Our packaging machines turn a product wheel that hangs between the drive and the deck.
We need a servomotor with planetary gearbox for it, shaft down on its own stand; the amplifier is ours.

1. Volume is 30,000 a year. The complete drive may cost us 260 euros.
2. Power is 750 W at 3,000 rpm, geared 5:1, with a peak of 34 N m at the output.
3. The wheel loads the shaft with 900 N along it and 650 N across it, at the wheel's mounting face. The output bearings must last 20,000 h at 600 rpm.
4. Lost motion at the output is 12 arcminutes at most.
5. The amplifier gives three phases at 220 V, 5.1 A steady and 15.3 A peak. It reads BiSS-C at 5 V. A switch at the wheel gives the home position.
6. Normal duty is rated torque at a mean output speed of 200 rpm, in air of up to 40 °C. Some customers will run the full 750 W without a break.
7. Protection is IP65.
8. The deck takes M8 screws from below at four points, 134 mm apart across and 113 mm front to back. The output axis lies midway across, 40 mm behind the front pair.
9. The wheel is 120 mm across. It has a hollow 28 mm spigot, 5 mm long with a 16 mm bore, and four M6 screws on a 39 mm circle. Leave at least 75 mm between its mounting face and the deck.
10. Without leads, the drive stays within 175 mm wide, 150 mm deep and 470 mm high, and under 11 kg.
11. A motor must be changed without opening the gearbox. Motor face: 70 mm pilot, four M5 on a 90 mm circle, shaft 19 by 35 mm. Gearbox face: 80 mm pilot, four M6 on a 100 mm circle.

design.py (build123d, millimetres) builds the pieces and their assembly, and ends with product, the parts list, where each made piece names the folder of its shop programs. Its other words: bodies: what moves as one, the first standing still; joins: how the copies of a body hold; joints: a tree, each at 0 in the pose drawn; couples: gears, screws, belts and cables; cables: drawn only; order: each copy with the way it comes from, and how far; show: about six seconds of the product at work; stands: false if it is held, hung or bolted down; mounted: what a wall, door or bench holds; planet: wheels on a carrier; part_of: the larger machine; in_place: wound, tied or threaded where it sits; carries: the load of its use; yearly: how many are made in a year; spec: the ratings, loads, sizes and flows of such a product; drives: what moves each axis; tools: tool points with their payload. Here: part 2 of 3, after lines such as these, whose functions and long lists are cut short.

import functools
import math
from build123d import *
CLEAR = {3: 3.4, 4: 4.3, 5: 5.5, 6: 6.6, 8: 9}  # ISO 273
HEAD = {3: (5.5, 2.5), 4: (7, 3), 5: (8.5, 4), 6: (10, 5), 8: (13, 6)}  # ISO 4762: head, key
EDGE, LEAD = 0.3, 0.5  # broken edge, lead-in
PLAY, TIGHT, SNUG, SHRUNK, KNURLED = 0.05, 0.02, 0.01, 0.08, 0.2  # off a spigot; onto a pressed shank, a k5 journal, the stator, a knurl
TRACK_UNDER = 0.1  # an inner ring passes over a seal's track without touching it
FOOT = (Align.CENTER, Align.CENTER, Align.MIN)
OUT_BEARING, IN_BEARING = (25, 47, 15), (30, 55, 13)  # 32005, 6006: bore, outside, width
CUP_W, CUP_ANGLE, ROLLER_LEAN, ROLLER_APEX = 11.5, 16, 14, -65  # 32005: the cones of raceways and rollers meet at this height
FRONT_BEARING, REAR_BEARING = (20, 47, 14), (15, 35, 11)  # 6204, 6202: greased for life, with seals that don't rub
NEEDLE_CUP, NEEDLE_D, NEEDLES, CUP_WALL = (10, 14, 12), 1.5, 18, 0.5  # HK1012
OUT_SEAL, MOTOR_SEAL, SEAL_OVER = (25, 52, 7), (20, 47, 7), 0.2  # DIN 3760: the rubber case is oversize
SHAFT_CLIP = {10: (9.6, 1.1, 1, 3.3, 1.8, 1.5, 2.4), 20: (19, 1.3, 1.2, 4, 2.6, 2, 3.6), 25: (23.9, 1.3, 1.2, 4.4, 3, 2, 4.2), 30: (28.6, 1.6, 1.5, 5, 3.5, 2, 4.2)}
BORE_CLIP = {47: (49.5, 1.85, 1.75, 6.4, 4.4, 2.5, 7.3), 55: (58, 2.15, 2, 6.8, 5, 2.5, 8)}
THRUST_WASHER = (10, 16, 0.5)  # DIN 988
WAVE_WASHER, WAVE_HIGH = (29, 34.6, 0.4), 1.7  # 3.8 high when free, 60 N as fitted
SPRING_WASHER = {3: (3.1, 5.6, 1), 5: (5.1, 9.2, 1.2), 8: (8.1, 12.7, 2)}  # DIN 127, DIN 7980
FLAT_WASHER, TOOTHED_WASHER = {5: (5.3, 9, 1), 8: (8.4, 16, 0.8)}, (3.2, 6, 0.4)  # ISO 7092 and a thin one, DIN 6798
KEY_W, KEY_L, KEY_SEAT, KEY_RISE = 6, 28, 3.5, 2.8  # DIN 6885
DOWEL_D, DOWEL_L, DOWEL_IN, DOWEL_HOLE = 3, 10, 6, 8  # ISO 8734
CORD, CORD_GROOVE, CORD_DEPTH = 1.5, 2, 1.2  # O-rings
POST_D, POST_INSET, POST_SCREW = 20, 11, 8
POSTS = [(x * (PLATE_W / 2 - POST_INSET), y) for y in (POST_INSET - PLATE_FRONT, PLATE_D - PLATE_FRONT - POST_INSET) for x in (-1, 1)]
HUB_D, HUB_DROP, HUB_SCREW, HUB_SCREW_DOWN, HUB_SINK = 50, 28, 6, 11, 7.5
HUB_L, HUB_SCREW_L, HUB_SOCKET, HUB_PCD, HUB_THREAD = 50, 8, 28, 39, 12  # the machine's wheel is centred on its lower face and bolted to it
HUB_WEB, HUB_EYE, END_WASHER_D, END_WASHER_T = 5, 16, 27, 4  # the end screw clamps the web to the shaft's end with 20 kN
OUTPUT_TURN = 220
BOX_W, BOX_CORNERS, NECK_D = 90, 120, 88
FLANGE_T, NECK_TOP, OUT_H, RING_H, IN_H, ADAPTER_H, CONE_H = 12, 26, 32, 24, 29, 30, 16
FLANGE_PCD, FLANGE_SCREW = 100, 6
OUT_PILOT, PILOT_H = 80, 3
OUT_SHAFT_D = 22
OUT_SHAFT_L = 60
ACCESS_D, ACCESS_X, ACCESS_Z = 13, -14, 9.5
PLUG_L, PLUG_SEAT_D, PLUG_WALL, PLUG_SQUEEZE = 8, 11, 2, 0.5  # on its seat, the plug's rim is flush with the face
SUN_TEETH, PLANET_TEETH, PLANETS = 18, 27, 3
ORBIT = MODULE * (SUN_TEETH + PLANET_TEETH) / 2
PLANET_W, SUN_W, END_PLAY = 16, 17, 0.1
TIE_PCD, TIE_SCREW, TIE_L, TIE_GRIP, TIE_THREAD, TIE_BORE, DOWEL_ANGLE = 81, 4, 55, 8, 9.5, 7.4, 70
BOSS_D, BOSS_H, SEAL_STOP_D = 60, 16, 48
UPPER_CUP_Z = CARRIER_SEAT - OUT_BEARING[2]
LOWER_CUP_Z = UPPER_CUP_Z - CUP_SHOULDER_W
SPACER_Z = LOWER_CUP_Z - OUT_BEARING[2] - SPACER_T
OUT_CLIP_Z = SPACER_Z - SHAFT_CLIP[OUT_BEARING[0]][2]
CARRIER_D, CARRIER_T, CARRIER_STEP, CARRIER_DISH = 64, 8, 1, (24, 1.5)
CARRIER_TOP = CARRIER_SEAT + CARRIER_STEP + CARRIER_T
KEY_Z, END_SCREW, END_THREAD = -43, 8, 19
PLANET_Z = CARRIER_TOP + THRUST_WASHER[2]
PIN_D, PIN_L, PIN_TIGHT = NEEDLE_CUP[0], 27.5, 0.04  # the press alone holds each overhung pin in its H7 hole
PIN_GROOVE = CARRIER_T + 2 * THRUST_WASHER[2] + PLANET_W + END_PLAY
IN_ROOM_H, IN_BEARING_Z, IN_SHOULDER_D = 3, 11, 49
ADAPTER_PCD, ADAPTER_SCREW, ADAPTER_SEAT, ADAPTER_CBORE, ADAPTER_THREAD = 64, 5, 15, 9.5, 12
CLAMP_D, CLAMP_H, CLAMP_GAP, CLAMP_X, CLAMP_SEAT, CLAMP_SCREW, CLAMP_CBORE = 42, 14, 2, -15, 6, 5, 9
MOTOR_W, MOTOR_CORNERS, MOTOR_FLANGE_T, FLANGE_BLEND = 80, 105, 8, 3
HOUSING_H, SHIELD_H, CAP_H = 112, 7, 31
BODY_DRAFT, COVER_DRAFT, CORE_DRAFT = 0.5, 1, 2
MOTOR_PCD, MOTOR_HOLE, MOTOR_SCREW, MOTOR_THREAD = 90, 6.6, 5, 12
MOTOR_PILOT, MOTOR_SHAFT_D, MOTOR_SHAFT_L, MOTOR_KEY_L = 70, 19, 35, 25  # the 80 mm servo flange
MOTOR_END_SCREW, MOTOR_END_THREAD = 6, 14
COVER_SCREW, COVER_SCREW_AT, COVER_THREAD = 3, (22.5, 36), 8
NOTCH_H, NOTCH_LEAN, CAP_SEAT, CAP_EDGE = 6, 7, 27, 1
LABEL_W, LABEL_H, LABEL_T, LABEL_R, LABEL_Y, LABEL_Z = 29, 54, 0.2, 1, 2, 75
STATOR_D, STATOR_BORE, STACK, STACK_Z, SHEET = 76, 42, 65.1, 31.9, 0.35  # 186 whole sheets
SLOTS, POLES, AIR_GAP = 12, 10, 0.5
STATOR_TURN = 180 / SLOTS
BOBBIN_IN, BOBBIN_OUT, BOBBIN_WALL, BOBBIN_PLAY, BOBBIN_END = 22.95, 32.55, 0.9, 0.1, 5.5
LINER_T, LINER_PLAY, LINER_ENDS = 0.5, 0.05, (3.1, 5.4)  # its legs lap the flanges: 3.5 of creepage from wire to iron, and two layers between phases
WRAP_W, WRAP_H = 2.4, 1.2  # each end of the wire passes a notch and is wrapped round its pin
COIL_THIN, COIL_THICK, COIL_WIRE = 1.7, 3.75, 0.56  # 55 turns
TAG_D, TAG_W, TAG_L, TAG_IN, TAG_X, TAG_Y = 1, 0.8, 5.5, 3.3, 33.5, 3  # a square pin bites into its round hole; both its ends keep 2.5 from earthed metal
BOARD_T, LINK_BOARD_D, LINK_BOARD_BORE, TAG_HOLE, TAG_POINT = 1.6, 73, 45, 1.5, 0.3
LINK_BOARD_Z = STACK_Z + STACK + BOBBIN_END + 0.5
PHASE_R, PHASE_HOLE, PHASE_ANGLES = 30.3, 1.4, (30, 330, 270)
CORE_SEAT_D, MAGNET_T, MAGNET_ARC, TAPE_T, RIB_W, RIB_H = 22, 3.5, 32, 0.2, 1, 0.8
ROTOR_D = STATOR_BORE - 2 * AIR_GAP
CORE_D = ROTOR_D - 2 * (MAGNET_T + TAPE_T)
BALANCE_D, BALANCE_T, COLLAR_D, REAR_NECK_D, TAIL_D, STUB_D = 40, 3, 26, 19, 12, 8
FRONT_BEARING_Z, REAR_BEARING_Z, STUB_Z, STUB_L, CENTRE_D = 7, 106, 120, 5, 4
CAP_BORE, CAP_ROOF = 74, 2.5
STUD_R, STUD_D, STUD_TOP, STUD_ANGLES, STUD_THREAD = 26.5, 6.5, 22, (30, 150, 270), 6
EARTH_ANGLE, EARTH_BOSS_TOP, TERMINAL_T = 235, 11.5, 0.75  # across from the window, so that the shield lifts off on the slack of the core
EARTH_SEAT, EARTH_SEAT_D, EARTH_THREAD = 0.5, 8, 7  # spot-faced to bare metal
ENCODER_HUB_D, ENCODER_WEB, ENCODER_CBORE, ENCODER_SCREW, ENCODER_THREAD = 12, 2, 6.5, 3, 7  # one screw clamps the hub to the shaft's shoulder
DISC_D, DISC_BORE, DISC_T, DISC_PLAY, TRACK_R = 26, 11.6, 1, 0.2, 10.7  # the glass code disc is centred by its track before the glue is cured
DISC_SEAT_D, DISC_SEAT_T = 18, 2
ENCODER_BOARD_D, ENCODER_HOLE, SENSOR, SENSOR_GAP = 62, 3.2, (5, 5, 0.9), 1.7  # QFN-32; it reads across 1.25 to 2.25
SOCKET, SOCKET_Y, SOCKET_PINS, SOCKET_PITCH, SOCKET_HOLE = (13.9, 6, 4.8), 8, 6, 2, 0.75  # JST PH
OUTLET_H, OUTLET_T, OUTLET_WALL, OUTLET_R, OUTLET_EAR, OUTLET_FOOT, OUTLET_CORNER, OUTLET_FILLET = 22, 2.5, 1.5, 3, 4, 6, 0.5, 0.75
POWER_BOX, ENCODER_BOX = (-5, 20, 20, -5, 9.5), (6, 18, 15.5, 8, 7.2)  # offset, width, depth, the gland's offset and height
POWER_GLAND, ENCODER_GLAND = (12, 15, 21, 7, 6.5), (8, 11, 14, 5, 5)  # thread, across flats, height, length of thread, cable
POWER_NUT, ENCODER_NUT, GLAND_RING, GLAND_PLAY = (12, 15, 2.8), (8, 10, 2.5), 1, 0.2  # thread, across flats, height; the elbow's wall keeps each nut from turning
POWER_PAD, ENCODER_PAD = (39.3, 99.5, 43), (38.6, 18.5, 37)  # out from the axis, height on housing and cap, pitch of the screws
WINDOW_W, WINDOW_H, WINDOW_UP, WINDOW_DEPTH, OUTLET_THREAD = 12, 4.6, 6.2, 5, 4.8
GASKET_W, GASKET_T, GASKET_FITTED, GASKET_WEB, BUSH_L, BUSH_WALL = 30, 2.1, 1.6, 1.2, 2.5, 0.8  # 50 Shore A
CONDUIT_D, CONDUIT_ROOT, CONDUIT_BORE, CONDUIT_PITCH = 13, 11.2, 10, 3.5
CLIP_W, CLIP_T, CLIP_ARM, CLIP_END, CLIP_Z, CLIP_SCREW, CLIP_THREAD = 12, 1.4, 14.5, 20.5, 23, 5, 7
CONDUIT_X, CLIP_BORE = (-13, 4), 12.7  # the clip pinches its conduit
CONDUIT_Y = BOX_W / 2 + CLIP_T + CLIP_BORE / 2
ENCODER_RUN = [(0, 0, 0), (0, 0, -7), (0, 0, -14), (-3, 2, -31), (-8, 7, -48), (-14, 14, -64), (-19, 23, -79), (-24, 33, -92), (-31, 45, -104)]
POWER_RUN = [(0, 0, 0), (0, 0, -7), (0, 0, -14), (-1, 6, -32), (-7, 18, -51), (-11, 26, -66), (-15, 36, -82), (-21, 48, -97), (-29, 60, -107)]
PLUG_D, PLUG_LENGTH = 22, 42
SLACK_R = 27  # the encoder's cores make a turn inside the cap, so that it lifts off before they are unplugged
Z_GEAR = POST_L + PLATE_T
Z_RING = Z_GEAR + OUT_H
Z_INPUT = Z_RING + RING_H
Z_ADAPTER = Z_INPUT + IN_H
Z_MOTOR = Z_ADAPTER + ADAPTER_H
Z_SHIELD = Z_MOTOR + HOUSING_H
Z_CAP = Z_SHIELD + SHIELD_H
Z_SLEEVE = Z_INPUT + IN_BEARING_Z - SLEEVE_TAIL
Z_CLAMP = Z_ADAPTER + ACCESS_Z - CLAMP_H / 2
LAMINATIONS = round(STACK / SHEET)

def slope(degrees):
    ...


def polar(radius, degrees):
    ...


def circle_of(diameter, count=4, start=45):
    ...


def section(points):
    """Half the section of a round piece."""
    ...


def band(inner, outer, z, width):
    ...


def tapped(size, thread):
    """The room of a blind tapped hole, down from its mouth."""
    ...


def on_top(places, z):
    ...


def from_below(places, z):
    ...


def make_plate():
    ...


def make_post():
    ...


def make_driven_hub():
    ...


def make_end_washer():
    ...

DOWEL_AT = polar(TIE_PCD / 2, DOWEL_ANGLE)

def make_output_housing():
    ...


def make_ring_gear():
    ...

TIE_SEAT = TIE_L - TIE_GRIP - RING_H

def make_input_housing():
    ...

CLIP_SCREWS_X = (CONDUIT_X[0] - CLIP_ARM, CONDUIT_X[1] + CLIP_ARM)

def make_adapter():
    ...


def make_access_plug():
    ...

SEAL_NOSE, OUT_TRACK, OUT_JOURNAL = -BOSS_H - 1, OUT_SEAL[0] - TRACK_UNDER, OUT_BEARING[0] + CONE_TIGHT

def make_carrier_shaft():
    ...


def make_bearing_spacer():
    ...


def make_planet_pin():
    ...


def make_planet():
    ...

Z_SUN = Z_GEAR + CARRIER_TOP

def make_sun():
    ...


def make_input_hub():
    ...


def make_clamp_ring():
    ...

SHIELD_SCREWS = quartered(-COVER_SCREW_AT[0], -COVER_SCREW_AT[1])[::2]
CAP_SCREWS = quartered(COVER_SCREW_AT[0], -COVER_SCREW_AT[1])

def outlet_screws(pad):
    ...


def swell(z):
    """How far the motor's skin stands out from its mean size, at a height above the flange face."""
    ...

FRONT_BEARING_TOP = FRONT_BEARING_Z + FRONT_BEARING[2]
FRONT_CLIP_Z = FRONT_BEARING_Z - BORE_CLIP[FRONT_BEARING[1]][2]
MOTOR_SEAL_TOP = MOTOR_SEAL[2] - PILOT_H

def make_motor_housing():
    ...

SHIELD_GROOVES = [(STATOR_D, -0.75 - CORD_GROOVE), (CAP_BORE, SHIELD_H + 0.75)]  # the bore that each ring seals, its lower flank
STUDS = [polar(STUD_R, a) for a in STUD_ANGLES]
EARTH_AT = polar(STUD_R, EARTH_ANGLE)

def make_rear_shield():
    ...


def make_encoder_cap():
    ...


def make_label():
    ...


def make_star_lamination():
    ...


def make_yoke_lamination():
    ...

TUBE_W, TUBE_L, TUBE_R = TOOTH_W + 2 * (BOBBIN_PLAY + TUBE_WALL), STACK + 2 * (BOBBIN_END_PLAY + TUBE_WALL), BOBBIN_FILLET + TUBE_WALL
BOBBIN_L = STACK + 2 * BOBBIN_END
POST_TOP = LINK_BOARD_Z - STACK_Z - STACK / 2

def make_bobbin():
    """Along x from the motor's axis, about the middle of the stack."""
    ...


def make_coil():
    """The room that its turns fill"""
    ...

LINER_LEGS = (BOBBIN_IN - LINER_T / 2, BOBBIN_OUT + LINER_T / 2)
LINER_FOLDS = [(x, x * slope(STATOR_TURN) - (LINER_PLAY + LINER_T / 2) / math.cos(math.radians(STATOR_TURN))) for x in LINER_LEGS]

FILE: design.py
def make_slot_liner():
    """A channel that clips round one side of a coil and over both flanges; it lies as the bobbin does."""
    inner_end, outer_end = zip(LINER_LEGS, LINER_ENDS)
    with BuildPart() as liner:
        with BuildSketch():
            with BuildLine():
                FilletPolyline(inner_end, *LINER_FOLDS, outer_end, radius=LINER_T)
            trace(line_width=LINER_T)
        extrude(amount=BOBBIN_L / 2, both=True)
    return liner.part


def make_bobbin_pin():
    with BuildPart() as pin:
        Box(TAG_W, TAG_W, TAG_L, align=FOOT)
        chamfer(pin.edges().group_by(Axis.Z)[-1], TAG_POINT)  # the point finds its hole in the board
    return pin.part


def tag_place(tooth, side):
    angle = STATOR_TURN + 360 * tooth / SLOTS + side * math.degrees(math.atan2(TAG_Y, TAG_X))
    return polar(math.hypot(TAG_X, TAG_Y), angle)


TAGS = [tag_place(tooth, side) for tooth in range(SLOTS) for side in (-1, 1)]
PHASE_PADS = [polar(PHASE_R, a) for a in PHASE_ANGLES]


def make_connection_board():
    with BuildPart() as board:
        with BuildSketch():
            Circle(LINK_BOARD_D / 2)
            Circle(LINK_BOARD_BORE / 2, mode=Mode.SUBTRACT)
            with Locations(*TAGS):
                Circle(TAG_HOLE / 2, mode=Mode.SUBTRACT)
            with Locations(*PHASE_PADS):
                Circle(PHASE_HOLE / 2, mode=Mode.SUBTRACT)
        extrude(amount=BOARD_T)
    return board.part


# ---- Rotor
KNURL = (STACK_Z - BALANCE_T, STACK_Z + STACK + BALANCE_T)
REAR_BEARING_TOP = REAR_BEARING_Z + REAR_BEARING[2]
MOTOR_KEY_Z = 3 - MOTOR_SHAFT_L + MOTOR_KEY_L / 2
MOTOR_TRACK, STUB_TOP = MOTOR_SEAL[0] - TRACK_UNDER, STUB_Z + STUB_L
MOTOR_SHAFT = [
    (0, -MOTOR_SHAFT_L), (MOTOR_SHAFT_D - TIGHT, -MOTOR_SHAFT_L, 1), (MOTOR_SHAFT_D - TIGHT, -PILOT_H - 2.5), (MOTOR_TRACK, -PILOT_H - 1), (MOTOR_TRACK, MOTOR_SEAL_TOP - 1),
    (FRONT_BEARING[0] + SNUG, MOTOR_SEAL_TOP), (FRONT_BEARING[0] + SNUG, FRONT_BEARING_TOP),
    (COLLAR_D, FRONT_BEARING_TOP, EDGE), (COLLAR_D, KNURL[0], EDGE), (CORE_SEAT_D + KNURLED, KNURL[0]), (CORE_SEAT_D + KNURLED, KNURL[1] + 1, LEAD), (REAR_NECK_D, KNURL[1] + 1),
    (REAR_NECK_D, REAR_BEARING_Z), (REAR_BEARING[0] + SNUG, REAR_BEARING_Z), (REAR_BEARING[0] + SNUG, REAR_BEARING_TOP + 1, LEAD), (TAIL_D, REAR_BEARING_TOP + 1), (TAIL_D, STUB_Z),
    (STUB_D - TIGHT, STUB_Z), (STUB_D - TIGHT, STUB_TOP, EDGE), (CENTRE_D, STUB_TOP), (0, STUB_TOP - CENTRE_D / 2)]


def make_motor_shaft():
    groove, width = SHAFT_CLIP[FRONT_BEARING[0]][:2]
    with BuildPart() as shaft:
        revolve(section(MOTOR_SHAFT), Axis.Z)  # the core's seat is knurled, and drawn at its crests
        revolve(band(groove, COLLAR_D, FRONT_BEARING_Z - width, width), Axis.Z, mode=Mode.SUBTRACT)
        with BuildSketch(Plane.YZ.offset(MOTOR_SHAFT_D / 2 - KEY_SEAT)):  # DIN 6885 keyway, left empty in a clamp hub
            with Locations((0, MOTOR_KEY_Z)):
                SlotOverall(MOTOR_KEY_L, KEY_W, rotation=90)
        extrude(amount=KEY_W, mode=Mode.SUBTRACT)
        with from_below([(0, 0)], -MOTOR_SHAFT_L):
            add(tapped(MOTOR_END_SCREW, MOTOR_END_THREAD), mode=Mode.SUBTRACT)
        with on_top([(0, 0)], STUB_TOP):
            add(tapped(ENCODER_SCREW, ENCODER_THREAD), mode=Mode.SUBTRACT)
    return shaft.part


def make_rotor_lamination():
    with BuildPart() as core:
        with BuildSketch():
            Circle(CORE_D / 2)
            with PolarLocations(CORE_D / 2, POLES, 180 / POLES):  # ribs space the magnets and drive them
                Rectangle(2 * RIB_H, RIB_W)
            Circle(CORE_SEAT_D / 2, mode=Mode.SUBTRACT)
        extrude(amount=SHEET)
    return core.part


BALANCING_PLATE = [(CORE_SEAT_D, 0, EDGE), (BALANCE_D, 0), (BALANCE_D, BALANCE_T, EDGE), (CORE_SEAT_D, BALANCE_T, EDGE)]


def make_balancing_plate():
    with BuildPart() as plate:
        revolve(section(BALANCING_PLATE), Axis.Z)
    return plate.part


def make_magnet():
    with BuildPart() as magnet:
        revolve(Rot(0, 0, -MAGNET_ARC / 2) * band(CORE_D + 0.06, ROTOR_D - 2 * TAPE_T, 0, STACK), Axis.Z, MAGNET_ARC)
    return magnet.part


def make_rotor_tape():
    with BuildPart() as tape:
        revolve(band(ROTOR_D - 2 * TAPE_T, ROTOR_D, 0, STACK), Axis.Z)
    return tape.part


# ---- Encoder
ENCODER_HUB_H = HOUSING_H + STUD_TOP - SENSOR[2] - SENSOR_GAP - STUB_Z
DISC_Z, ENCODER_SOCKET_H = ENCODER_HUB_H - DISC_T, STUB_L + LEAD
ENCODER_SCREW_Z = ENCODER_SOCKET_H + ENCODER_WEB
ENCODER_HUB = [
    (STUB_D, 0, EDGE), (ENCODER_HUB_D, 0, EDGE), (ENCODER_HUB_D, DISC_Z - DISC_SEAT_T), (DISC_SEAT_D, DISC_Z - DISC_SEAT_T, EDGE), (DISC_SEAT_D, DISC_Z, EDGE),
    (DISC_BORE - DISC_PLAY, DISC_Z), (DISC_BORE - DISC_PLAY, ENCODER_HUB_H, EDGE), (ENCODER_CBORE, ENCODER_HUB_H), (ENCODER_CBORE, ENCODER_SCREW_Z),
    (CLEAR[ENCODER_SCREW], ENCODER_SCREW_Z), (CLEAR[ENCODER_SCREW], ENCODER_SOCKET_H), (STUB_D, ENCODER_SOCKET_H)]
SENSOR_AT = (0, -TRACK_R)
SOCKET_HOLES = [((k - (SOCKET_PINS - 1) / 2) * SOCKET_PITCH, SOCKET_Y) for k in range(SOCKET_PINS)]


def make_encoder_hub():
    with BuildPart() as hub:
        revolve(section(ENCODER_HUB), Axis.Z)
    return hub.part


def make_code_disc():
    """Its chrome tracks are not drawn"""
    with BuildPart() as disc:
        revolve(band(DISC_BORE, DISC_D, 0, DISC_T), Axis.Z)
    return disc.part


def make_encoder_board():
    with BuildPart() as board:
        with BuildSketch():
            Circle(ENCODER_BOARD_D / 2)
            with Locations(*STUDS):
                Circle(ENCODER_HOLE / 2, mode=Mode.SUBTRACT)
            with Locations(*SOCKET_HOLES):
                Circle(SOCKET_HOLE / 2, mode=Mode.SUBTRACT)
        extrude(amount=BOARD_T)
    return board.part


def make_encoder_sensor():
    """Its body alone, without the pads"""
    with BuildPart() as sensor:
        Box(*SENSOR, align=(Align.CENTER, Align.CENTER, Align.MAX))
    return sensor.part


def make_encoder_socket():
    """Its body alone, without the six pins"""
    w, d, h = SOCKET
    with BuildPart() as socket:
        Box(w, d, h, align=(Align.CENTER, Align.MIN, Align.MIN))
        with Locations((0, 1, 0.6)):
            Box(w - 1.2, d, h - 1.2, align=(Align.CENTER, Align.MIN, Align.MIN), mode=Mode.SUBTRACT)
        with Locations((0, 2, h / 2)):  # the keyway
            Box(w - 5, d, h, align=(Align.CENTER, Align.MIN, Align.MIN), mode=Mode.SUBTRACT)
    return socket.part


def make_encoder_board_plug():
    w, d, h = SOCKET
    with BuildPart() as plug:
        with Locations((0, 1, 0.6)):
            Box(w - 1.2 + 2 * TIGHT, d + 1, h - 1.2, align=(Align.CENTER, Align.MIN, Align.MIN))
        with Locations((0, 2, h / 2)):  # the key
            Box(w - 5.2, d, h / 2, align=(Align.CENTER, Align.MIN, Align.MIN))
    return plug.part


# ---- Leads
def outlet(box, gland, pad):
    """An elbow over the window."""
    x, width, depth, *gland_at = box

    def dome(wall, radius):
        with BuildPart() as block:
            with BuildSketch():
                with Locations((x, 0)):
                    Rectangle(width - 2 * wall, OUTLET_H - 2 * wall)
            extrude(amount=depth - wall, taper=COVER_DRAFT)
            fillet(block.edges().filter_by(lambda edge: edge.center().Z > 0), radius)
        return block.part

    with BuildPart() as elbow:
        with BuildSketch():
            RectangleRounded(pad[2] + 2 * OUTLET_EAR, OUTLET_H, OUTLET_R)
        extrude(amount=OUTLET_T, taper=COVER_DRAFT)
        add(dome(0, OUTLET_WALL + OUTLET_CORNER))
        roots = elbow.edges().filter_by(Axis.Y).filter_by_position(Axis.Z, OUTLET_T - EDGE, OUTLET_T + EDGE)
        fillet(roots.filter_by_position(Axis.X, x - width / 2, x + width / 2), OUTLET_FILLET)
        add(dome(OUTLET_WALL, OUTLET_FILLET), mode=Mode.SUBTRACT)
        with BuildSketch(Plane.XZ):
            with Locations(tuple(gland_at)):
                Circle((gland[0] + GLAND_PLAY) / 2)
        extrude(amount=OUTLET_H, mode=Mode.SUBTRACT)
        with on_top([(x, 0) for x in outlet_screws(pad)], -GASKET_FITTED):  # the screws clamp these feet, which set the gasket's squeeze
            Cylinder(OUTLET_FOOT / 2, GASKET_FITTED, align=FOOT)
            fillet(elbow.edges(Select.LAST).group_by(Axis.Z)[-1], OUTLET_CORNER)
            Hole(CLEAR[COVER_SCREW] / 2)
    return elbow.part


def make_power_outlet():
    return outlet(POWER_BOX, POWER_GLAND, POWER_PAD)


def make_encoder_outlet():
    return outlet(ENCODER_BOX, ENCODER_GLAND, ENCODER_PAD)


def make_outlet_gasket():
    with BuildPart() as gasket:
        with BuildSketch():
            RectangleRounded(GASKET_W, OUTLET_H, OUTLET_WALL + OUTLET_CORNER)
        extrude(amount=GASKET_T)
        with BuildSketch(Plane.XY.offset(GASKET_T)):  # only the rim is squeezed
            RectangleRounded(GASKET_W - 2 * OUTLET_WALL, OUTLET_H - 2 * OUTLET_WALL, OUTLET_CORNER)
        extrude(amount=GASKET_WEB - GASKET_T, mode=Mode.SUBTRACT)
        with BuildSketch():  # the bush that lines the window
            with Locations((0, WINDOW_UP)):
                SlotOverall(WINDOW_W, WINDOW_H)
        extrude(amount=-BUSH_L)
        with BuildSketch(Plane.XY.offset(GASKET_T)):
            with Locations((0, WINDOW_UP)):
                SlotOverall(WINDOW_W - 2 * BUSH_WALL, WINDOW_H - 2 * BUSH_WALL)
        extrude(amount=-GASKET_T - BUSH_L, mode=Mode.SUBTRACT)
    return gasket.part


def make_gland(thread, flats, height, length, cable):
    """Body, seals, claws and dome nut as one, tightened on the jacket"""
    body_top, nut_foot, nut_top, dome = 0.24 * height, 0.3 * height, 0.64 * height, flats - 0.6
    with BuildPart() as gland:
        revolve(section([(cable, -length), (thread, -length, LEAD), (thread, 0), (dome, 0), (dome, GLAND_RING), (thread, GLAND_RING), (thread, nut_foot),
                         (dome, nut_foot), (dome, height, 0.2 * flats), (cable, height)]), Axis.Z)
        for low, high in ((GLAND_RING, body_top), (nut_foot, nut_top)):
            with BuildSketch(Plane.XY.offset(low)):
                RegularPolygon(flats / 2, 6, major_radius=False)
                Circle(cable / 2, mode=Mode.SUBTRACT)
            extrude(amount=high - low)
    return gland.part


def make_gland_nut(thread, flats, height):
    with BuildPart() as nut:
        with BuildSketch():
            RegularPolygon(flats / 2, 6, major_radius=False, rotation=30)
            Circle(thread / 2, mode=Mode.SUBTRACT)
        extrude(amount=height)
        chamfer(nut.edges().filter_by(GeomType.LINE).filter_by(Axis.Z, reverse=True), EDGE)
    return nut.part


def run_of(points):
    last = (Vector(points[-1]) - Vector(points[-2])).normalized()
    return Edge.make_spline([Vector(p) for p in points], [Vector(0, 0, -1), last])


def make_conduit(points):
    run = run_of(points)
    ribs = round(run.length / CONDUIT_PITCH)
    wave = ((0, CONDUIT_D), (0.5, CONDUIT_D), (0.62, CONDUIT_ROOT), (0.88, CONDUIT_ROOT))

    def rings(places):
        planes = [(Plane(run @ (at / (ribs - 0.5)), z_dir=run % (at / (ribs - 0.5))), d) for at, d in places]
        return [Face(Wire.make_circle(d / 2, Plane(p.origin, p.z_dir.cross(Vector(0, 1, 0.5)), p.z_dir))) for p, d in planes]

    with BuildPart() as conduit:
        loft(rings([(k + part, d) for k in range(ribs) for part, d in wave][:-2]), ruled=True)
        loft(rings([(k * (ribs - 0.5) / 16, CONDUIT_BORE) for k in range(17)]), ruled=True, mode=Mode.SUBTRACT)
    return conduit.part


def make_conduit_clip():
    r, bend = (CLIP_BORE + CLIP_T) / 2, 1 + CLIP_T / 2
    centre, upper = r + CLIP_T / 2, 1.5 * CLIP_T + 0.02
    fall = math.degrees(math.asin((centre - upper - bend) / (r + bend)))
    knee = polar(r + bend, fall)[0]
    with BuildPart() as clip:
        with BuildLine(Plane.XZ) as path:
            Line((CLIP_END, CLIP_T / 2), (0, CLIP_T / 2))
            CenterArc((0, centre), r, -90, -270 - fall)
            CenterArc((knee, upper + bend), bend, 180 - fall, 90 + fall)
            Line((knee, upper), (CLIP_END, upper))
        with BuildSketch(Plane(origin=(CLIP_END, 0, CLIP_T / 2), x_dir=(0, 1, 0), z_dir=(-1, 0, 0))):
            Rectangle(CLIP_W, CLIP_T)
        sweep(path=path.line)
        with Locations((CLIP_ARM, 0)):
            Hole(CLIP_SCREW / 2 + 0.15)
        fillet(clip.edges().filter_by(Axis.Z).group_by(Axis.X)[-1], 0.4 * CLIP_W)
    return clip.part


def make_lead_plug(poles):
    """A keyed circular plug; the cable enters at z = 0."""
    mouth = PLUG_D - 6
    with BuildPart() as plug:
        revolve(section([(0, 0), (12, 0, 1), (13, 10), (18, 14), (18, 26), (PLUG_D, 26, 1), (PLUG_D, PLUG_LENGTH, 1), (mouth, PLUG_LENGTH), (mouth, PLUG_LENGTH - 10), (0, PLUG_LENGTH - 10)]), Axis.Z)
        with on_top(circle_of(mouth / 2, poles), PLUG_LENGTH - 10):
            Cylinder(0.7, 7, align=FOOT)
        with Locations((mouth / 2, 0, PLUG_LENGTH - 10)):
            Box(3, 2, 10, align=FOOT)
    return plug.part


def make_earth_terminal():
    with BuildPart() as terminal:
        with BuildSketch():
            Circle(2.85)
            Rectangle(5, 2.8, align=(Align.MIN, Align.CENTER))
            Circle(1.6, mode=Mode.SUBTRACT)
        extrude(amount=TERMINAL_T)
        with BuildSketch(Plane.YZ.offset(4.2)):
            with Locations((0, 1.65)):
                Circle(1.65)
                Circle(0.9, mode=Mode.SUBTRACT)
        extrude(amount=4.8)
    return terminal.part


# ---- Standard parts
@functools.cache
def make_cap_screw(size, length):
    head, key = HEAD[size]
    with BuildPart() as screw:
        revolve(section([(0, -length), (size, -length, min(0.12 * size, 0.6)), (size, 0), (head, 0), (head, size, 0.09 * size), (0, size)]), Axis.Z)
        with BuildSketch(Plane.XY.offset(size)):
            RegularPolygon(key / 2, 6, major_radius=False)
        extrude(amount=-0.55 * size, mode=Mode.SUBTRACT)
    return screw.part


def make_set_screw():
    with BuildPart() as screw:
        revolve(section([(0, -HUB_SCREW_L), (HUB_SCREW, -HUB_SCREW_L, 0.6), (HUB_SCREW, 0), (0, 0)]), Axis.Z)
        with BuildSketch():
            RegularPolygon(HUB_SCREW / 4, 6, major_radius=False)
        extrude(amount=-HUB_SCREW / 2, mode=Mode.SUBTRACT)
    return screw.part


def make_spring_washer(size):
    bore, outer, t = SPRING_WASHER[size]
    with BuildPart() as washer:
        revolve(band(bore, outer, 0, t), Axis.Z)
        with Locations(Location((outer / 2, 0, t / 2), (30, 0, 0))):
            Box(outer / 2, 0.35, 4 * t, mode=Mode.SUBTRACT)
    return washer.part


def make_flat_washer(size):
    bore, outer, t = FLAT_WASHER[size]
    with BuildPart() as washer:
        revolve(band(bore, outer, 0, t), Axis.Z)
    return washer.part


def make_toothed_washer():
    """Pressed flat."""
    bore, outer, t = TOOTHED_WASHER
    with BuildPart() as washer:
        with BuildSketch():
            Circle(outer / 2)
            Circle(bore / 2, mode=Mode.SUBTRACT)
            with PolarLocations(outer / 2, 9):
                Rectangle((outer - bore) / 2, t, mode=Mode.SUBTRACT)
        extrude(amount=t)
    return washer.part


def raceway(angle, z, play=0):
    """A point of a taper roller bearing's raceway."""
    return 2 * (z - ROLLER_APEX) * slope(angle) + play, z


def make_taper_cup():
    """Its back lies at z = 0."""
    outer = OUT_BEARING[1]
    with BuildPart() as cup:
        revolve(section([raceway(CUP_ANGLE, 0, PLAY), (outer, 0, LEAD), (outer, CUP_W), raceway(CUP_ANGLE, CUP_W, PLAY)]), Axis.Z)
    return cup.part


def make_taper_cone():
    """With the rollers and their cage as one ring"""
    bore, _, width = OUT_BEARING
    track, low, high = 2 * ROLLER_LEAN - CUP_ANGLE, 0.1 * width, 0.8 * width
    small_rib, large_rib = raceway(track, low)[0] + 1, raceway(track, high)[0] + 3.5
    with BuildPart() as cone:
        revolve(section([(bore, 0, EDGE), (small_rib, 0), (small_rib, low), raceway(CUP_ANGLE, low), raceway(CUP_ANGLE, CUP_W), (large_rib, high + 1), (large_rib, width), (bore, width, LEAD)]), Axis.Z)
    return cone.part


def ball_track(bore, outer, width, play):
    with BuildSketch(Plane.XZ) as track:
        with Locations(((bore + outer) / 4, width / 2)):
            Circle(0.14 * (outer - bore) + play)
    return track.sketch


def make_inner_ring(bore, outer, width):
    land = bore + 0.32 * (outer - bore)
    with BuildPart() as ring:
        revolve(section([(bore, 0, EDGE), (land, 0), (land, width), (bore, width, EDGE)]), Axis.Z)
        revolve(ball_track(bore, outer, width, 0.02), Axis.Z, mode=Mode.SUBTRACT)
    return ring.part


def make_outer_ring(bore, outer, width):
    """With both seals, and the balls as one ring"""
    lip, land = bore + 0.34 * (outer - bore), outer - 0.27 * (outer - bore)
    with BuildPart() as ring:
        revolve(section([(lip, EDGE), (land, EDGE), (land, 0), (outer, 0, EDGE), (outer, width, EDGE), (land, width), (land, width - EDGE), (lip, width - EDGE)]), Axis.Z)
        revolve(ball_track(bore, outer, width, 0), Axis.Z)
    return ring.part


def make_needle_cup():
    bore, outer, width = NEEDLE_CUP
    with BuildPart() as cup:
        Cylinder((outer + TIGHT) / 2, width)  # a drawn cup comes to size in its bore
        fillet(cup.edges().filter_by(GeomType.CIRCLE), 0.8 * CUP_WALL)
        Cylinder(outer / 2 - CUP_WALL, width - 2 * CUP_WALL, mode=Mode.SUBTRACT)
        Cylinder(bore / 2 + 0.2 * NEEDLE_D, width, mode=Mode.SUBTRACT)
    return cup.part


def make_needles():
    bore, _, width = NEEDLE_CUP
    middle, room = (bore + NEEDLE_D) / 2, width - 2 * CUP_WALL
    with BuildPart() as needles:
        Cylinder(middle + 0.25 * NEEDLE_D, room - 0.2)  # the cage
        Cylinder(middle - 0.2 * NEEDLE_D, room, mode=Mode.SUBTRACT)
        with PolarLocations(middle, NEEDLES):
            Cylinder(NEEDLE_D / 2 - 0.01, room - 0.4 * NEEDLE_D - 0.6)
    return needles.part


def make_shaft_seal(shaft, outer, w):
    room = outer + SEAL_OVER - shaft
    case = [(0.93, 0), (1, 0.1), (1, 0.9), (0.93, 1), (0.76, 1), (0.72, 0.95), (0.72, 0.28)]
    lip = [(0.3, 0.28), (0.25, 0.42), (0.4, 0.6), (0.4, 0.88), (0.3, 0.95), (0.23, 0.95), (0, 0.72), (0.205, 0.28), (0.22, 0)]
    with BuildPart() as seal:
        revolve(section([(shaft + a * room, b * w) for a, b in case] + [(shaft + 2 * a * w, b * w) for a, b in lip]), Axis.Z)
    return seal.part


def make_shaft_circlip(size):
    groove, _, t, lug, back, hole, gap = SHAFT_CLIP[size]
    inner, across = groove / 2, gap / 2 + hole
    with BuildPart() as ring:
        with BuildSketch():
            with Locations((0, 0.2 * back)):
                Circle(inner + 0.8 * back)
            with Locations((-across, -0.6 * inner), (across, -0.6 * inner)):
                Rectangle(2 * hole, inner + lug, align=(Align.CENTER, Align.MAX))
            Circle(inner + lug, mode=Mode.INTERSECT)
            Circle(inner, mode=Mode.SUBTRACT)
            Rectangle(gap, inner + 2 * lug, align=(Align.CENTER, Align.MAX), mode=Mode.SUBTRACT)
            with Locations(*[(side * across, -math.sqrt((inner + lug - hole) ** 2 - across**2)) for side in (-1, 1)]):
                Circle(hole / 2, mode=Mode.SUBTRACT)
        extrude(amount=t)
    return ring.part


def make_bore_circlip(size):
    groove, _, t, lug, back, hole, gap = BORE_CLIP[size]
    outer, across = groove / 2, gap / 2 + hole
    eyes = [(side * across, -math.sqrt((outer - lug + hole) ** 2 - across**2)) for side in (-1, 1)]
    with BuildPart() as ring:
        with BuildSketch():
            Circle(outer)
            with Locations((0, -0.2 * back)):
                Circle(outer - 0.8 * back, mode=Mode.SUBTRACT)
            Rectangle(gap, groove, align=(Align.CENTER, Align.MAX), mode=Mode.SUBTRACT)
            with Locations(*eyes):
                Circle(hole - 0.1)
                Circle(hole / 2, mode=Mode.SUBTRACT)
        extrude(amount=t)
    return ring.part


def make_thrust_washer():
    bore, outer, t = THRUST_WASHER
    with BuildPart() as washer:
        revolve(band(bore + 0.06, outer, 0, t), Axis.Z)
    return washer.part


def make_wave_washer():
    bore, outer, t = WAVE_WASHER
    rise = (WAVE_HIGH - t) / 2
    rims = [Edge.make_spline([(*polar(d / 2, a), rise + polar(rise, 3 * a)[0]) for a in range(0, 360, 10)], periodic=True) for d in (bore, outer)]
    with BuildPart() as washer:
        extrude(Face.make_surface_from_curves(*rims), amount=t, dir=(0, 0, 1))
    return washer.part


def make_o_ring(bore):
    with BuildPart() as ring:
        Torus(bore / 2 - CORD_DEPTH / 2, CORD / 2)
    return ring.part


def make_key():
    with BuildPart() as key:
        with BuildSketch():
            SlotOverall(KEY_L, KEY_W)
        extrude(amount=KEY_W)
        chamfer(key.edges().filter_by(Axis.Z, reverse=True), EDGE)
    return key.part


def make_dowel():
    with BuildPart() as dowel:
        revolve(section([(0, 0), (DOWEL_D, 0, EDGE), (DOWEL_D, DOWEL_L, EDGE), (0, DOWEL_L)]), Axis.Z)
    return dowel.part


# ---- Places
def up(z, at=(0, 0), turn=0):
    return Location((*at, z), (0, 0, turn))


def down(z, at=(0, 0)):
    return Location((*at, z), (180, 0, 0))


def on_back(x, y, z):
    """Facing +y, with the piece's y upward."""
    return Plane((x, y, z), x_dir=(-1, 0, 0), z_dir=(0, 1, 0)).location


def gland_place(seat, box):
    *_, x, height = box
    return seat * Location((x, height * slope(COVER_DRAFT) - OUTLET_H / 2, height), (90 - COVER_DRAFT, 0, 0))


OUTPUT = up(Z_GEAR, turn=OUTPUT_TURN)
PLANET_ANGLES = [OUTPUT_TURN + 360 * k / PLANETS for k in range(PLANETS)]
PLANET_AXES = [up(Z_GEAR, polar(ORBIT, a), a) for a in PLANET_ANGLES]
TEETH = [up(Z_MOTOR + STACK_Z + STACK / 2, turn=STATOR_TURN + 360 * k / SLOTS) for k in range(SLOTS)]
LAYERS = [Z_MOTOR + STACK_Z + k * SHEET for k in range(LAMINATIONS)]

POWER_SEAT = on_back(0, POWER_PAD[0] + GASKET_FITTED, Z_MOTOR + POWER_PAD[1])
ENCODER_SEAT = on_back(0, ENCODER_PAD[0] + GASKET_FITTED, Z_CAP + ENCODER_PAD[1])
POWER_EXIT, ENCODER_EXIT = gland_place(POWER_SEAT, POWER_BOX), gland_place(ENCODER_SEAT, ENCODER_BOX)
CONDUIT_TOPS = [Vector(x, CONDUIT_Y, Z_ADAPTER + CLIP_Z + CLIP_W / 2 + 1) for x in CONDUIT_X]
PLUG_ENDS = [Vector(-8, 172, PLUG_D / 2), Vector(12, 142, PLUG_D / 2)]
Z_BOARD = Z_SHIELD + STUD_TOP
EARTH = down(Z_SHIELD + EARTH_SEAT - TOOTHED_WASHER[2], EARTH_AT) * Rot(0, 0, 90 - EARTH_ANGLE)
OUT_BEARINGS = [down(Z_GEAR + LOWER_CUP_Z), up(Z_GEAR + UPPER_CUP_Z)]
Z_END_WASHER = Z_GEAR - OUT_SHAFT_L - HUB_WEB - END_WASHER_T

if __name__ == "__main__":
    star, yoke, core = make_star_lamination(), make_yoke_lamination(), make_rotor_lamination()
    post, dowel, pin, planet, bobbin, coil, liner = make_post(), make_dowel(), make_planet_pin(), make_planet(), make_bobbin(), make_coil(), make_slot_liner()
    tag, magnet, balance, gasket, clip = make_bobbin_pin(), make_magnet(), make_balancing_plate(), make_outlet_gasket(), make_conduit_clip()
    cup, needles, thrust, pin_clip = make_needle_cup(), make_needles(), make_thrust_washer(), make_shaft_circlip(PIN_D)
    out_inner, out_outer = make_taper_cone(), make_taper_cup()
    post_washer, motor_washer, cover_washer = make_spring_washer(POST_SCREW), make_spring_washer(MOTOR_SCREW), make_spring_washer(COVER_SCREW)
    post_flat, motor_flat, cover_rise = make_flat_washer(POST_SCREW), make_flat_washer(MOTOR_SCREW), SPRING_WASHER[COVER_SCREW][2]
    post_seat, motor_seat = Z_GEAR + FLAT_WASHER[POST_SCREW][2], Z_MOTOR + MOTOR_FLANGE_T + FLAT_WASHER[MOTOR_SCREW][2]
    key_floor = OUT_SHAFT_D / 2 - KEY_SEAT
    cup_z = PLANET_Z + PLANET_W / 2
    assembly = Compound(children=[
        up(Z_GEAR) * make_plate(),  # Plate-1
        *[up(0, at) * post for at in POSTS],  # Post
        *[up(Z_GEAR, at) * post_flat for at in POSTS],  # Post flat washer
        *[up(post_seat, at) * post_washer for at in POSTS],  # Post washer
        *[up(post_seat + SPRING_WASHER[POST_SCREW][2], at) * make_cap_screw(POST_SCREW, 30) for at in POSTS],  # Post screw
        up(Z_GEAR) * make_output_housing(),  # Output housing-1
        *[up(Z_GEAR + FLANGE_T, at) * make_cap_screw(FLANGE_SCREW, 25) for at in circle_of(FLANGE_PCD)],  # Flange screw
        up(Z_GEAR - BOSS_H) * make_shaft_seal(OUT_TRACK, *OUT_SEAL[1:]),  # Output seal-1
        *[at * out_inner for at in OUT_BEARINGS],  # Output bearing inner
        *[at * out_outer for at in OUT_BEARINGS],  # Output bearing outer
        up(Z_GEAR + SPACER_Z) * make_bearing_spacer(),  # Bearing spacer-1
        up(Z_MOTOR + FRONT_CLIP_Z) * make_bore_circlip(FRONT_BEARING[1]),  # Bore circlip-1
        OUTPUT * up(OUT_CLIP_Z) * make_shaft_circlip(OUT_BEARING[0]),  # Output circlip-1
        OUTPUT * make_carrier_shaft(),  # Carrier shaft-1
        OUTPUT * Location((key_floor, 0, KEY_Z), (0, 90, 0)) * make_key(),  # Key-1
        OUTPUT * up(-HUB_DROP) * make_driven_hub(),  # Driven hub-1
        OUTPUT * Location((key_floor + KEY_W + HUB_SCREW_L, 0, -HUB_DROP - HUB_SCREW_DOWN), (0, 90, 0)) * make_set_screw(),  # Set screw-1
        up(Z_END_WASHER) * make_end_washer(),  # End washer-1
        down(Z_END_WASHER) * make_cap_screw(END_SCREW, 25),  # End screw-1
        *[at * up(CARRIER_TOP - CARRIER_T) * pin for at in PLANET_AXES],  # Planet pin
        *[at * up(PLANET_Z) * planet for at in PLANET_AXES],  # Planet
        *[at * up(cup_z) * cup for at in PLANET_AXES],  # Needle cup
        *[at * up(cup_z) * needles for at in PLANET_AXES],  # Needles
        *[at * up(z) * thrust for z in (CARRIER_TOP, PLANET_Z + PLANET_W + END_PLAY) for at in PLANET_AXES],  # Thrust washer
        *[at * up(CARRIER_TOP - CARRIER_T + PIN_GROOVE) * pin_clip for at in PLANET_AXES],  # Pin circlip
        up(Z_RING) * make_ring_gear(),  # Ring gear-1
        up(Z_INPUT) * make_input_housing(),  # Input housing-1
        *[up(z, DOWEL_AT) * dowel for z in (Z_RING - DOWEL_IN, Z_INPUT + DOWEL_IN - DOWEL_L, Z_ADAPTER - DOWEL_IN)],  # Dowel
        *[up(Z_INPUT + TIE_SEAT, at) * make_cap_screw(TIE_SCREW, TIE_L) for at in circle_of(TIE_PCD)],  # Tie screw
        up(Z_INPUT + IN_BEARING_Z) * make_inner_ring(*IN_BEARING),  # Input bearing inner-1
        up(Z_INPUT + IN_BEARING_Z) * make_outer_ring(*IN_BEARING),  # Input bearing outer-1
        up(Z_INPUT + IN_BEARING_Z - BORE_CLIP[IN_BEARING[1]][2]) * make_bore_circlip(IN_BEARING[1]),  # Input bore circlip-1
        up(Z_INPUT + IN_BEARING_Z - SHAFT_CLIP[IN_BEARING[0]][2]) * make_shaft_circlip(IN_BEARING[0]),  # Hub circlip-1
        up(Z_SUN, turn=OUTPUT_TURN) * make_sun(),  # Sun-1
        up(Z_SLEEVE) * make_input_hub(),  # Input hub-1
        up(Z_CLAMP) * make_clamp_ring(),  # Clamp ring-1
        Location((CLAMP_X, -CLAMP_SEAT, Z_CLAMP + CLAMP_H / 2), (90, 0, 0)) * make_cap_screw(CLAMP_SCREW, 16),  # Clamp screw-1
        up(Z_ADAPTER) * make_adapter(),  # Adapter-1
        *[up(Z_ADAPTER + ADAPTER_SEAT, at) * make_cap_screw(ADAPTER_SCREW, 25) for at in circle_of(ADAPTER_PCD, start=0)],  # Adapter screw
        Location((ACCESS_X, PLUG_L - BOX_W / 2, Z_ADAPTER + ACCESS_Z), (90, 0, 0)) * make_access_plug(),  # Access plug-1
        up(Z_MOTOR) * make_motor_housing(),  # Motor housing-1
        *[up(Z_MOTOR + MOTOR_FLANGE_T, at) * motor_flat for at in circle_of(MOTOR_PCD)],  # Motor flat washer
        *[up(motor_seat, at, 255) * motor_washer for at in circle_of(MOTOR_PCD)],  # Motor washer
        *[up(motor_seat + SPRING_WASHER[MOTOR_SCREW][2], at) * make_cap_screw(MOTOR_SCREW, 20) for at in circle_of(MOTOR_PCD)],  # Motor screw
        Plane((-MOTOR_W / 2 - swell(LABEL_Z), LABEL_Y, Z_MOTOR + LABEL_Z), x_dir=(0, -1, 0), z_dir=(-1, 0, slope(BODY_DRAFT))).location * make_label(),  # Label-1
        up(Z_MOTOR - PILOT_H) * make_shaft_seal(MOTOR_TRACK, *MOTOR_SEAL[1:]),  # Motor seal-1
        up(Z_MOTOR + FRONT_BEARING_Z) * make_inner_ring(*FRONT_BEARING),  # Front bearing inner-1
        up(Z_MOTOR + FRONT_BEARING_Z) * make_outer_ring(*FRONT_BEARING),  # Front bearing outer-1
        up(Z_MOTOR + FRONT_BEARING_Z - SHAFT_CLIP[FRONT_BEARING[0]][2]) * make_shaft_circlip(FRONT_BEARING[0]),  # Motor circlip-1
        *[up(z, turn=STATOR_TURN) * star for z in LAYERS],  # Star lamination
        *[up(z, turn=STATOR_TURN) * yoke for z in LAYERS],  # Yoke lamination
        *[at * bobbin for at in TEETH],  # Bobbin
        *[at * coil for at in TEETH],  # Coil
        *[at * Rot(turn, 0, 0) * liner for at in TEETH for turn in (0, 180)],  # Slot liner
        *[up(Z_MOTOR + LINK_BOARD_Z - TAG_IN, at) * tag for at in TAGS],  # Bobbin pin
        up(Z_MOTOR + LINK_BOARD_Z) * make_connection_board(),  # Connection board-1
        up(Z_MOTOR) * make_motor_shaft(),  # Motor shaft-1
        *[up(z) * core for z in LAYERS],  # Rotor lamination
        *[up(Z_MOTOR + z) * balance for z in (KNURL[0], KNURL[1] - BALANCE_T)],  # Balancing plate
        *[up(Z_MOTOR + STACK_Z, turn=360 * k / POLES) * magnet for k in range(POLES)],  # Magnet
        up(Z_MOTOR + STACK_Z) * make_rotor_tape(),  # Rotor tape-1
        up(Z_MOTOR + REAR_BEARING_Z) * make_inner_ring(*REAR_BEARING),  # Rear bearing inner-1
        up(Z_MOTOR + REAR_BEARING_Z) * make_outer_ring(*REAR_BEARING),  # Rear bearing outer-1
        up(Z_MOTOR + REAR_BEARING_TOP) * make_wave_washer(),  # Wave washer-1
        up(Z_SHIELD) * make_rear_shield(),  # Rear shield-1
        up(Z_SHIELD + SHIELD_GROOVES[0][1] + CORD_GROOVE / 2) * make_o_ring(STATOR_D),  # Housing ring-1
        up(Z_SHIELD + SHIELD_GROOVES[1][1] + CORD_GROOVE / 2) * make_o_ring(CAP_BORE),  # Cap ring-1
        *[up(z, at) * cover_washer for z, places in ((Z_CAP, SHIELD_SCREWS), (Z_CAP + CAP_SEAT, CAP_SCREWS)) for at in places],  # Cover washer
        *[up(Z_CAP + cover_rise, at) * make_cap_screw(COVER_SCREW, 14) for at in SHIELD_SCREWS],  # Shield screw
        EARTH * up(-TOOTHED_WASHER[2]) * make_toothed_washer(),  # Toothed washer-1
        EARTH * make_earth_terminal(),  # Earth terminal-1
        EARTH * up(TERMINAL_T) * cover_washer,  # Earth washer-1
        EARTH * up(TERMINAL_T + cover_rise) * make_cap_screw(COVER_SCREW, 8),  # Earth screw-1
        up(Z_MOTOR + STUB_Z) * make_encoder_hub(),  # Encoder hub-1
        up(Z_MOTOR + STUB_Z + DISC_Z) * make_code_disc(),  # Code disc-1
        up(Z_MOTOR + STUB_Z + ENCODER_SCREW_Z) * make_cap_screw(ENCODER_SCREW, 8),  # Encoder screw-1
        up(Z_BOARD) * make_encoder_board(),  # Encoder board-1
        up(Z_BOARD, SENSOR_AT) * make_encoder_sensor(),  # Encoder sensor-1
        up(Z_BOARD + BOARD_T, (0, SOCKET_Y + 0.25)) * make_encoder_socket(),  # Encoder socket-1
        up(Z_BOARD + BOARD_T, (0, SOCKET_Y + 0.25)) * make_encoder_board_plug(),  # Encoder board plug-1
        *[up(Z_BOARD + BOARD_T, at) * make_cap_screw(COVER_SCREW, 6) for at in STUDS],  # Board screw
        up(Z_CAP) * make_encoder_cap(),  # Encoder cap-1
        *[up(Z_CAP + CAP_SEAT + cover_rise, at) * make_cap_screw(COVER_SCREW, 40) for at in CAP_SCREWS],  # Cap screw
        POWER_SEAT * make_power_outlet(),  # Power outlet-1
        ENCODER_SEAT * make_encoder_outlet(),  # Encoder outlet-1
        *[seat * up(-GASKET_FITTED) * gasket for seat in (POWER_SEAT, ENCODER_SEAT)],  # Outlet gasket
        *[seat * up(OUTLET_T, (x, 0)) * make_cap_screw(COVER_SCREW, 8) for seat, pad in ((POWER_SEAT, POWER_PAD), (ENCODER_SEAT, ENCODER_PAD)) for x in outlet_screws(pad)],  # Outlet screw
        POWER_EXIT * make_gland(*POWER_GLAND),  # Power gland-1
        ENCODER_EXIT * make_gland(*ENCODER_GLAND),  # Encoder gland-1
        POWER_EXIT * down(-OUTLET_WALL) * make_gland_nut(*POWER_NUT),  # Power gland nut-1
        ENCODER_EXIT * down(-OUTLET_WALL) * make_gland_nut(*ENCODER_NUT),  # Encoder gland nut-1
        Location(CONDUIT_TOPS[0]) * make_conduit(ENCODER_RUN),  # Encoder conduit-1
        Location(CONDUIT_TOPS[1]) * make_conduit(POWER_RUN),  # Power conduit-1
        *[on_back(x, BOX_W / 2, Z_ADAPTER + CLIP_Z) * Rot(0, 0, turn) * clip for x, turn in zip(CONDUIT_X, (0, 180))],  # Conduit clip
        *[on_back(x, BOX_W / 2 + 2 * CLIP_T + 0.02, Z_ADAPTER + CLIP_Z) * make_cap_screw(CLIP_SCREW, 8) for x in CLIP_SCREWS_X],  # Clip screw
        Location(PLUG_ENDS[0], (0, 90, 0)) * make_lead_plug(SOCKET_PINS),  # Encoder plug-1
        Location(PLUG_ENDS[1], (0, 90, 0)) * make_lead_plug(4),  # Power plug-1
    ])


# ---- The product
def copies(name, count, first=1):
    return [f"{name}-{k}" for k in range(first, first + count)]


def made(name, material, finish, **more):
    return {name: {"folder": name.lower().replace(" ", "_"), "material": material, "finish": finish, **more}}


def unit(name, material, finish, grams, **more):
    return {"bought": name, "material": material, "finish": finish, "grams": grams, **more}


def thread(male, d, pitch, end):
    return [{"male": male, "d": d, "pitch": pitch, "from": [0, 0, 0], "to": [0, 0, end]}]


def put(names, way, travel, **more):
    return {"put": [names] if isinstance(names, str) else names, "from": list(way), "travel": travel, **more}


def stacked(names):
    return [{"put": names[:1]}, *[put(name, UP, 2) for name in names[1:]]]


def bonded(names):
    return [[a, b, "glue"] for a, b in zip(names, names[1:])]


def bearing(name):
    return [f"{name} bearing inner-1", f"{name} bearing outer-1"]


def way_of(points, d, finish, start=None, end=None):
    through = [["frame", list(p)] for p in points]
    for point, way in ((through[0], start), (through[-1], end)):
        if way:
            point.append(list(way))
    return {"d": d, "finish": finish, "through": through}


def jacket_end(exit_place, gland):
    return (exit_place * up(-gland[3] - 1)).position


def lead(exit_place, gland, bends, top, run, tail, plug):
    along = [top + run_of(run) @ (k / 8) for k in range(9)]
    return way_of([jacket_end(exit_place, gland), exit_place.position, (exit_place * up(gland[2])).position, *bends, *along, *tail, plug], gland[4], "black rubber", DOWN, (1, 0, 0))


def power_core(x, path, finish, end):
    jacket = jacket_end(POWER_EXIT, POWER_GLAND)
    window = Z_MOTOR + POWER_PAD[1] + WINDOW_UP
    return way_of([jacket + Vector((x - 1) / 2, 0, 0), (x, jacket.Y - 2.5, window - 3), (x, POWER_PAD[0] + 2, window), (x, STATOR_D / 2 - 4, window), *path], 1.8, finish, UP, end)


def encoder_core(pin, finish):
    jacket = jacket_end(ENCODER_EXIT, ENCODER_GLAND)
    window, side = Z_CAP + ENCODER_PAD[1] + WINDOW_UP, pin - (SOCKET_PINS - 1) / 2
    x = 1.1 * side - 1.8
    plug = (SOCKET_HOLES[pin][0], SOCKET_Y + SOCKET[1] + 2.25, Z_BOARD + BOARD_T + SOCKET[2] / 2)
    r = SLACK_R - 1.1 * side
    slack = [(*polar(r, a), window - max(a - 300, 0) / 22) for a in range(125, 426, 30)]
    elbow = [jacket + Vector(*polar(1.2, 150 - 24 * pin), 0), (x - 2, jacket.Y - 1, window - 2.5), (x, ENCODER_PAD[0] + 4, window), (x, ENCODER_PAD[0], window)]
    return way_of([*elbow, (x, CAP_BORE / 2 - 4, window), (x - 2.5, r + 1.5, window), *slack, (plug[0] + 1.2, r - 4, plug[2]), plug], 1, finish + " plastic", UP, FRONT)


def coil_end(tooth, side):
    along = [(BOBBIN_OUT - BOBBIN_WALL - 1.5, TUBE_L / 2 + COIL_THICK - COIL_WIRE / 2), (BOBBIN_OUT - BOBBIN_WALL, POST_TOP - WRAP_H / 2), (TAG_X, POST_TOP - WRAP_H / 2)]
    return way_of([(tooth * Pos(x, side * TAG_Y, z)).position for x, z in along], COIL_WIRE, "copper")


def over_board(*steps):
    return [(*polar(r, a), Z_MOTOR + LINK_BOARD_Z + BOARD_T + h) for r, a, h in steps]


def onto_pad(angle):
    return over_board((PHASE_R, angle + 11, 6), (PHASE_R, angle + 3, 4.2), (PHASE_R, angle, 0))


UP, DOWN, FRONT, BACK = (0, 0, 1), (0, 0, -1), (0, -1, 0), (0, 1, 0)
STARS, YOKES, CORES = (copies(name + " lamination", LAMINATIONS) for name in ("Star", "Yoke", "Rotor"))
MAGNETS = copies("Magnet", POLES)
EACH_PLANET, EACH_TOOTH = range(1, PLANETS + 1), range(1, SLOTS + 1)
KEY_WAY = (*polar(1, OUTPUT_TURN), 0)
GLAND_WAY = (0, slope(COVER_DRAFT), -1)
TOOTH_ANGLES = {k: STATOR_TURN + 360 * (k - 1) / SLOTS for k in EACH_TOOTH}
BLACK, SILVER = "#262322 paint", "aluminium"
MOTOR_RATED, MOTOR_PEAK, MOTOR_RPM, EFFICIENCY = 2.39, 7.16, 3000, 0.95

product = {
    "name": "Servomotor 750 W with 5:1 planetary gearbox",
    "yearly": 30000,
    "part_of": "packaging machine",
    "stands": False,
    "mounted": copies("Post", 4),
    "pieces": {
        **made("Plate", "mild steel S235", "#b9ad62 zinc steel"),
        **made("Post", "steel C45", "chrome"),
        **made("Driven hub", "steel C45", "#6b5232 steel"),
        **made("End washer", "steel C45", "blackened steel"),
        **made("Output housing", "aluminium 6061-T6", SILVER),
        **made("Ring gear", "alloy steel 42CrMo4", "blackened steel"),
        **made("Input housing", "aluminium 6061-T6", SILVER),
        **made("Adapter", "aluminium 6061-T6", SILVER),
        **made("Access plug", "rubber NBR", "#3a3531 rubber"),
        **made("Carrier shaft", "alloy steel 42CrMo4", "steel"),
        **made("Bearing spacer", "steel C45", "steel"),
        **made("Planet pin", "bearing steel 100Cr6", "steel"),
        **made("Planet", "case-hardening steel 16MnCr5", "steel"),
        **made("Sun", "case-hardening steel 16MnCr5", "steel"),
        **made("Input hub", "alloy steel 42CrMo4", "steel"),
        **made("Clamp ring", "steel C45", "blackened steel"),
        **made("Motor housing", "aluminium A380", BLACK),
        **made("Rear shield", "aluminium A380", BLACK),
        **made("Encoder cap", "aluminium A380", BLACK),
        **made("Label", "PET", "white plastic"),
        **made("Star lamination", "electrical steel M270-35A", "steel"),
        **made("Yoke lamination", "electrical steel M270-35A", "steel"),
        **made("Rotor lamination", "electrical steel M270-35A", "steel"),
        **made("Bobbin", "PPS-GF40", "white plastic"),
        **made("Slot liner", "PEI", "#e8e2c8 plastic"),
        **made("Connection board", "FR4", "green plastic"),
        **made("Motor shaft", "steel C45", "steel"),
        **made("Balancing plate", "brass C360", "brass"),
        **made("Encoder hub", "aluminium 6061-T6", SILVER),
        **made("Encoder board", "FR4", "green plastic"),
        **made("Power outlet", "PBT-GF30 V0", "black plastic"),
        **made("Encoder outlet", "PBT-GF30 V0", "black plastic"),
        **made("Outlet gasket", "rubber NBR", "black rubber"),
        **{name: {"bought": "ISO4762 " + size, "finish": "stainless steel"} for name, size in (
            ("Post screw", "M8x30"), ("Flange screw", "M6x25"), ("Motor screw", "M5x20"), ("Clip screw", "M5x8"), ("Board screw", "M3x6"))},
        **{name: {"bought": "ISO4762 " + size, "finish": "blackened steel"} for name, size in (
            ("Tie screw", "M4x55"), ("Adapter screw", "M5x25"), ("Clamp screw", "M5x16"), ("End screw", "M8x25"),
            ("Shield screw", "M3x14"), ("Cap screw", "M3x40"), ("Outlet screw", "M3x8"), ("Encoder screw", "M3x8"))},
        "Earth screw": {"bought": "ISO4762 M3x8", "finish": "zinc steel"},
        "Set screw": {"bought": "ISO4026 M6x8", "finish": "blackened steel"},
        "Output bearing inner": unit("taper roller bearing 32005, 25 x 47 x 15", "100Cr6 ring and rollers, pressed steel cage", "ground steel", 74),
        "Output bearing outer": unit("taper roller bearing 32005, 25 x 47 x 15", "bearing steel 100Cr6", "ground steel", 36),
        "Input bearing inner": unit("sealed ball bearing 6006 LLH C3, low-torque lips, 30 x 55 x 13", "bearing steel 100Cr6", "steel", 36),
        "Input bearing outer": unit("sealed ball bearing 6006 LLH C3, low-torque lips, 30 x 55 x 13", "bearing steel 100Cr6", "steel", 80),
        "Front bearing inner": unit("sealed ball bearing 6204-2RZ C3, 20 x 47 x 14", "bearing steel 100Cr6", "steel", 30),
        "Front bearing outer": unit("sealed ball bearing 6204-2RZ C3, 20 x 47 x 14", "bearing steel 100Cr6", "steel", 76),
        "Rear bearing inner": unit("sealed ball bearing 6202-2RZ C3, 15 x 35 x 11", "bearing steel 100Cr6", "steel", 13),
        "Rear bearing outer": unit("sealed ball bearing 6202-2RZ C3, 15 x 35 x 11", "bearing steel 100Cr6", "steel", 32),
        "Needle cup": unit("drawn cup needle bearing HK1012, 10 x 14 x 12", "case-hardened sheet steel", "bright steel", 2.6),
        "Needles": unit("drawn cup needle bearing HK1012, 10 x 14 x 12", "bearing steel 100Cr6", "bright steel", 2.2),
        "Thrust washer": unit("shim ring 10 x 16 x 0.5, steel, DIN 988", "spring steel", "steel", 0.5),
        "Pin circlip": unit("shaft circlip DIN 471 10 x 1, groove 9.6 x 1.1", "spring steel", "blackened spring steel", 0.4, flexible=True),
        "Motor circlip": unit("shaft circlip DIN 471 20 x 1.2, groove 19 x 1.3", "spring steel", "blackened spring steel", 1.3, flexible=True),
        "Output circlip": unit("shaft circlip DIN 471 25 x 1.2, groove 23.9 x 1.3", "spring steel", "blackened spring steel", 1.8, flexible=True),
        "Hub circlip": unit("shaft circlip DIN 471 30 x 1.5, groove 28.6 x 1.6", "spring steel", "blackened spring steel", 3.2, flexible=True),
        "Bore circlip": unit("bore circlip DIN 472 47 x 1.75, groove 49.5 x 1.85", "spring steel", "blackened spring steel", 6.5, flexible=True),
        "Input bore circlip": unit("bore circlip DIN 472 55 x 2, groove 58 x 2.15", "spring steel", "blackened spring steel", 9.5, flexible=True),
        "Output seal": unit("rotary shaft seal 25 x 52 x 7, type A, nbr", "rubber", "black rubber", 22),
        "Motor seal": unit("rotary shaft seal 20 x 47 x 7, type A, fkm", "rubber FKM", "black rubber", 20),
        "Wave washer": unit("wave spring washer for bearing 6202, 34.6 x 29 x 0.4, 60 N", "spring steel", "bright steel", 0.9, flexible=True),
        "Post flat washer": unit("thin plain washer M8, 8.4 x 16 x 0.8", "zinc steel", "zinc steel", 0.9),
        "Motor flat washer": unit("small plain washer M5, ISO 7092, 5.3 x 9 x 1", "zinc steel", "zinc steel", 0.3),
        "Toothed washer": unit("serrated lock washer M3, DIN 6798 A, 3.2 x 6 x 0.4", "spring steel", "zinc steel", 0.05),
        "Post washer": unit("spring lock washer M8, DIN 7980, square section, 8.1 x 12.7 x 2", "zinc steel", "zinc steel", 1),
        "Motor washer": unit("spring lock washer M5, DIN 127 B, 5.1 x 9.2 x 1.2", "zinc steel", "zinc steel", 0.4),
        "Earth washer": unit("spring lock washer M3, DIN 7980, square section, 3.1 x 5.6 x 1, zinc-plated", "zinc steel", "zinc steel", 0.1),
        "Cover washer": unit("spring lock washer M3, DIN 7980, square section, 3.1 x 5.6 x 1, black", "spring steel", "blackened steel", 0.1),
        "Key": unit("parallel key DIN6885 A 6 x 6 x 28, steel C45", "steel C45", "bright steel", 7.5),
        "Dowel": unit("hardened dowel pin 3 m6 x 10, steel, ISO 8734", "hardened steel, 60 HRC", "ground steel", 0.55),
        "Housing ring": {"bought": "ORING 73x1.5"},
        "Cap ring": {"bought": "ORING 71x1.5"},
        "Coil": unit("enamelled copper winding wire 0.56 mm, class F, 55 turns", "copper", "copper", 20.6),
        "Bobbin pin": unit("tinned brass terminal pin, pointed, 0.8 square x 5.5", "brass", "tin", 0.03),
        "Magnet": unit("neodymium arc magnet N42SH, 65 x 3.5, 32 degrees", "neodymium", "nickel", 17.5),
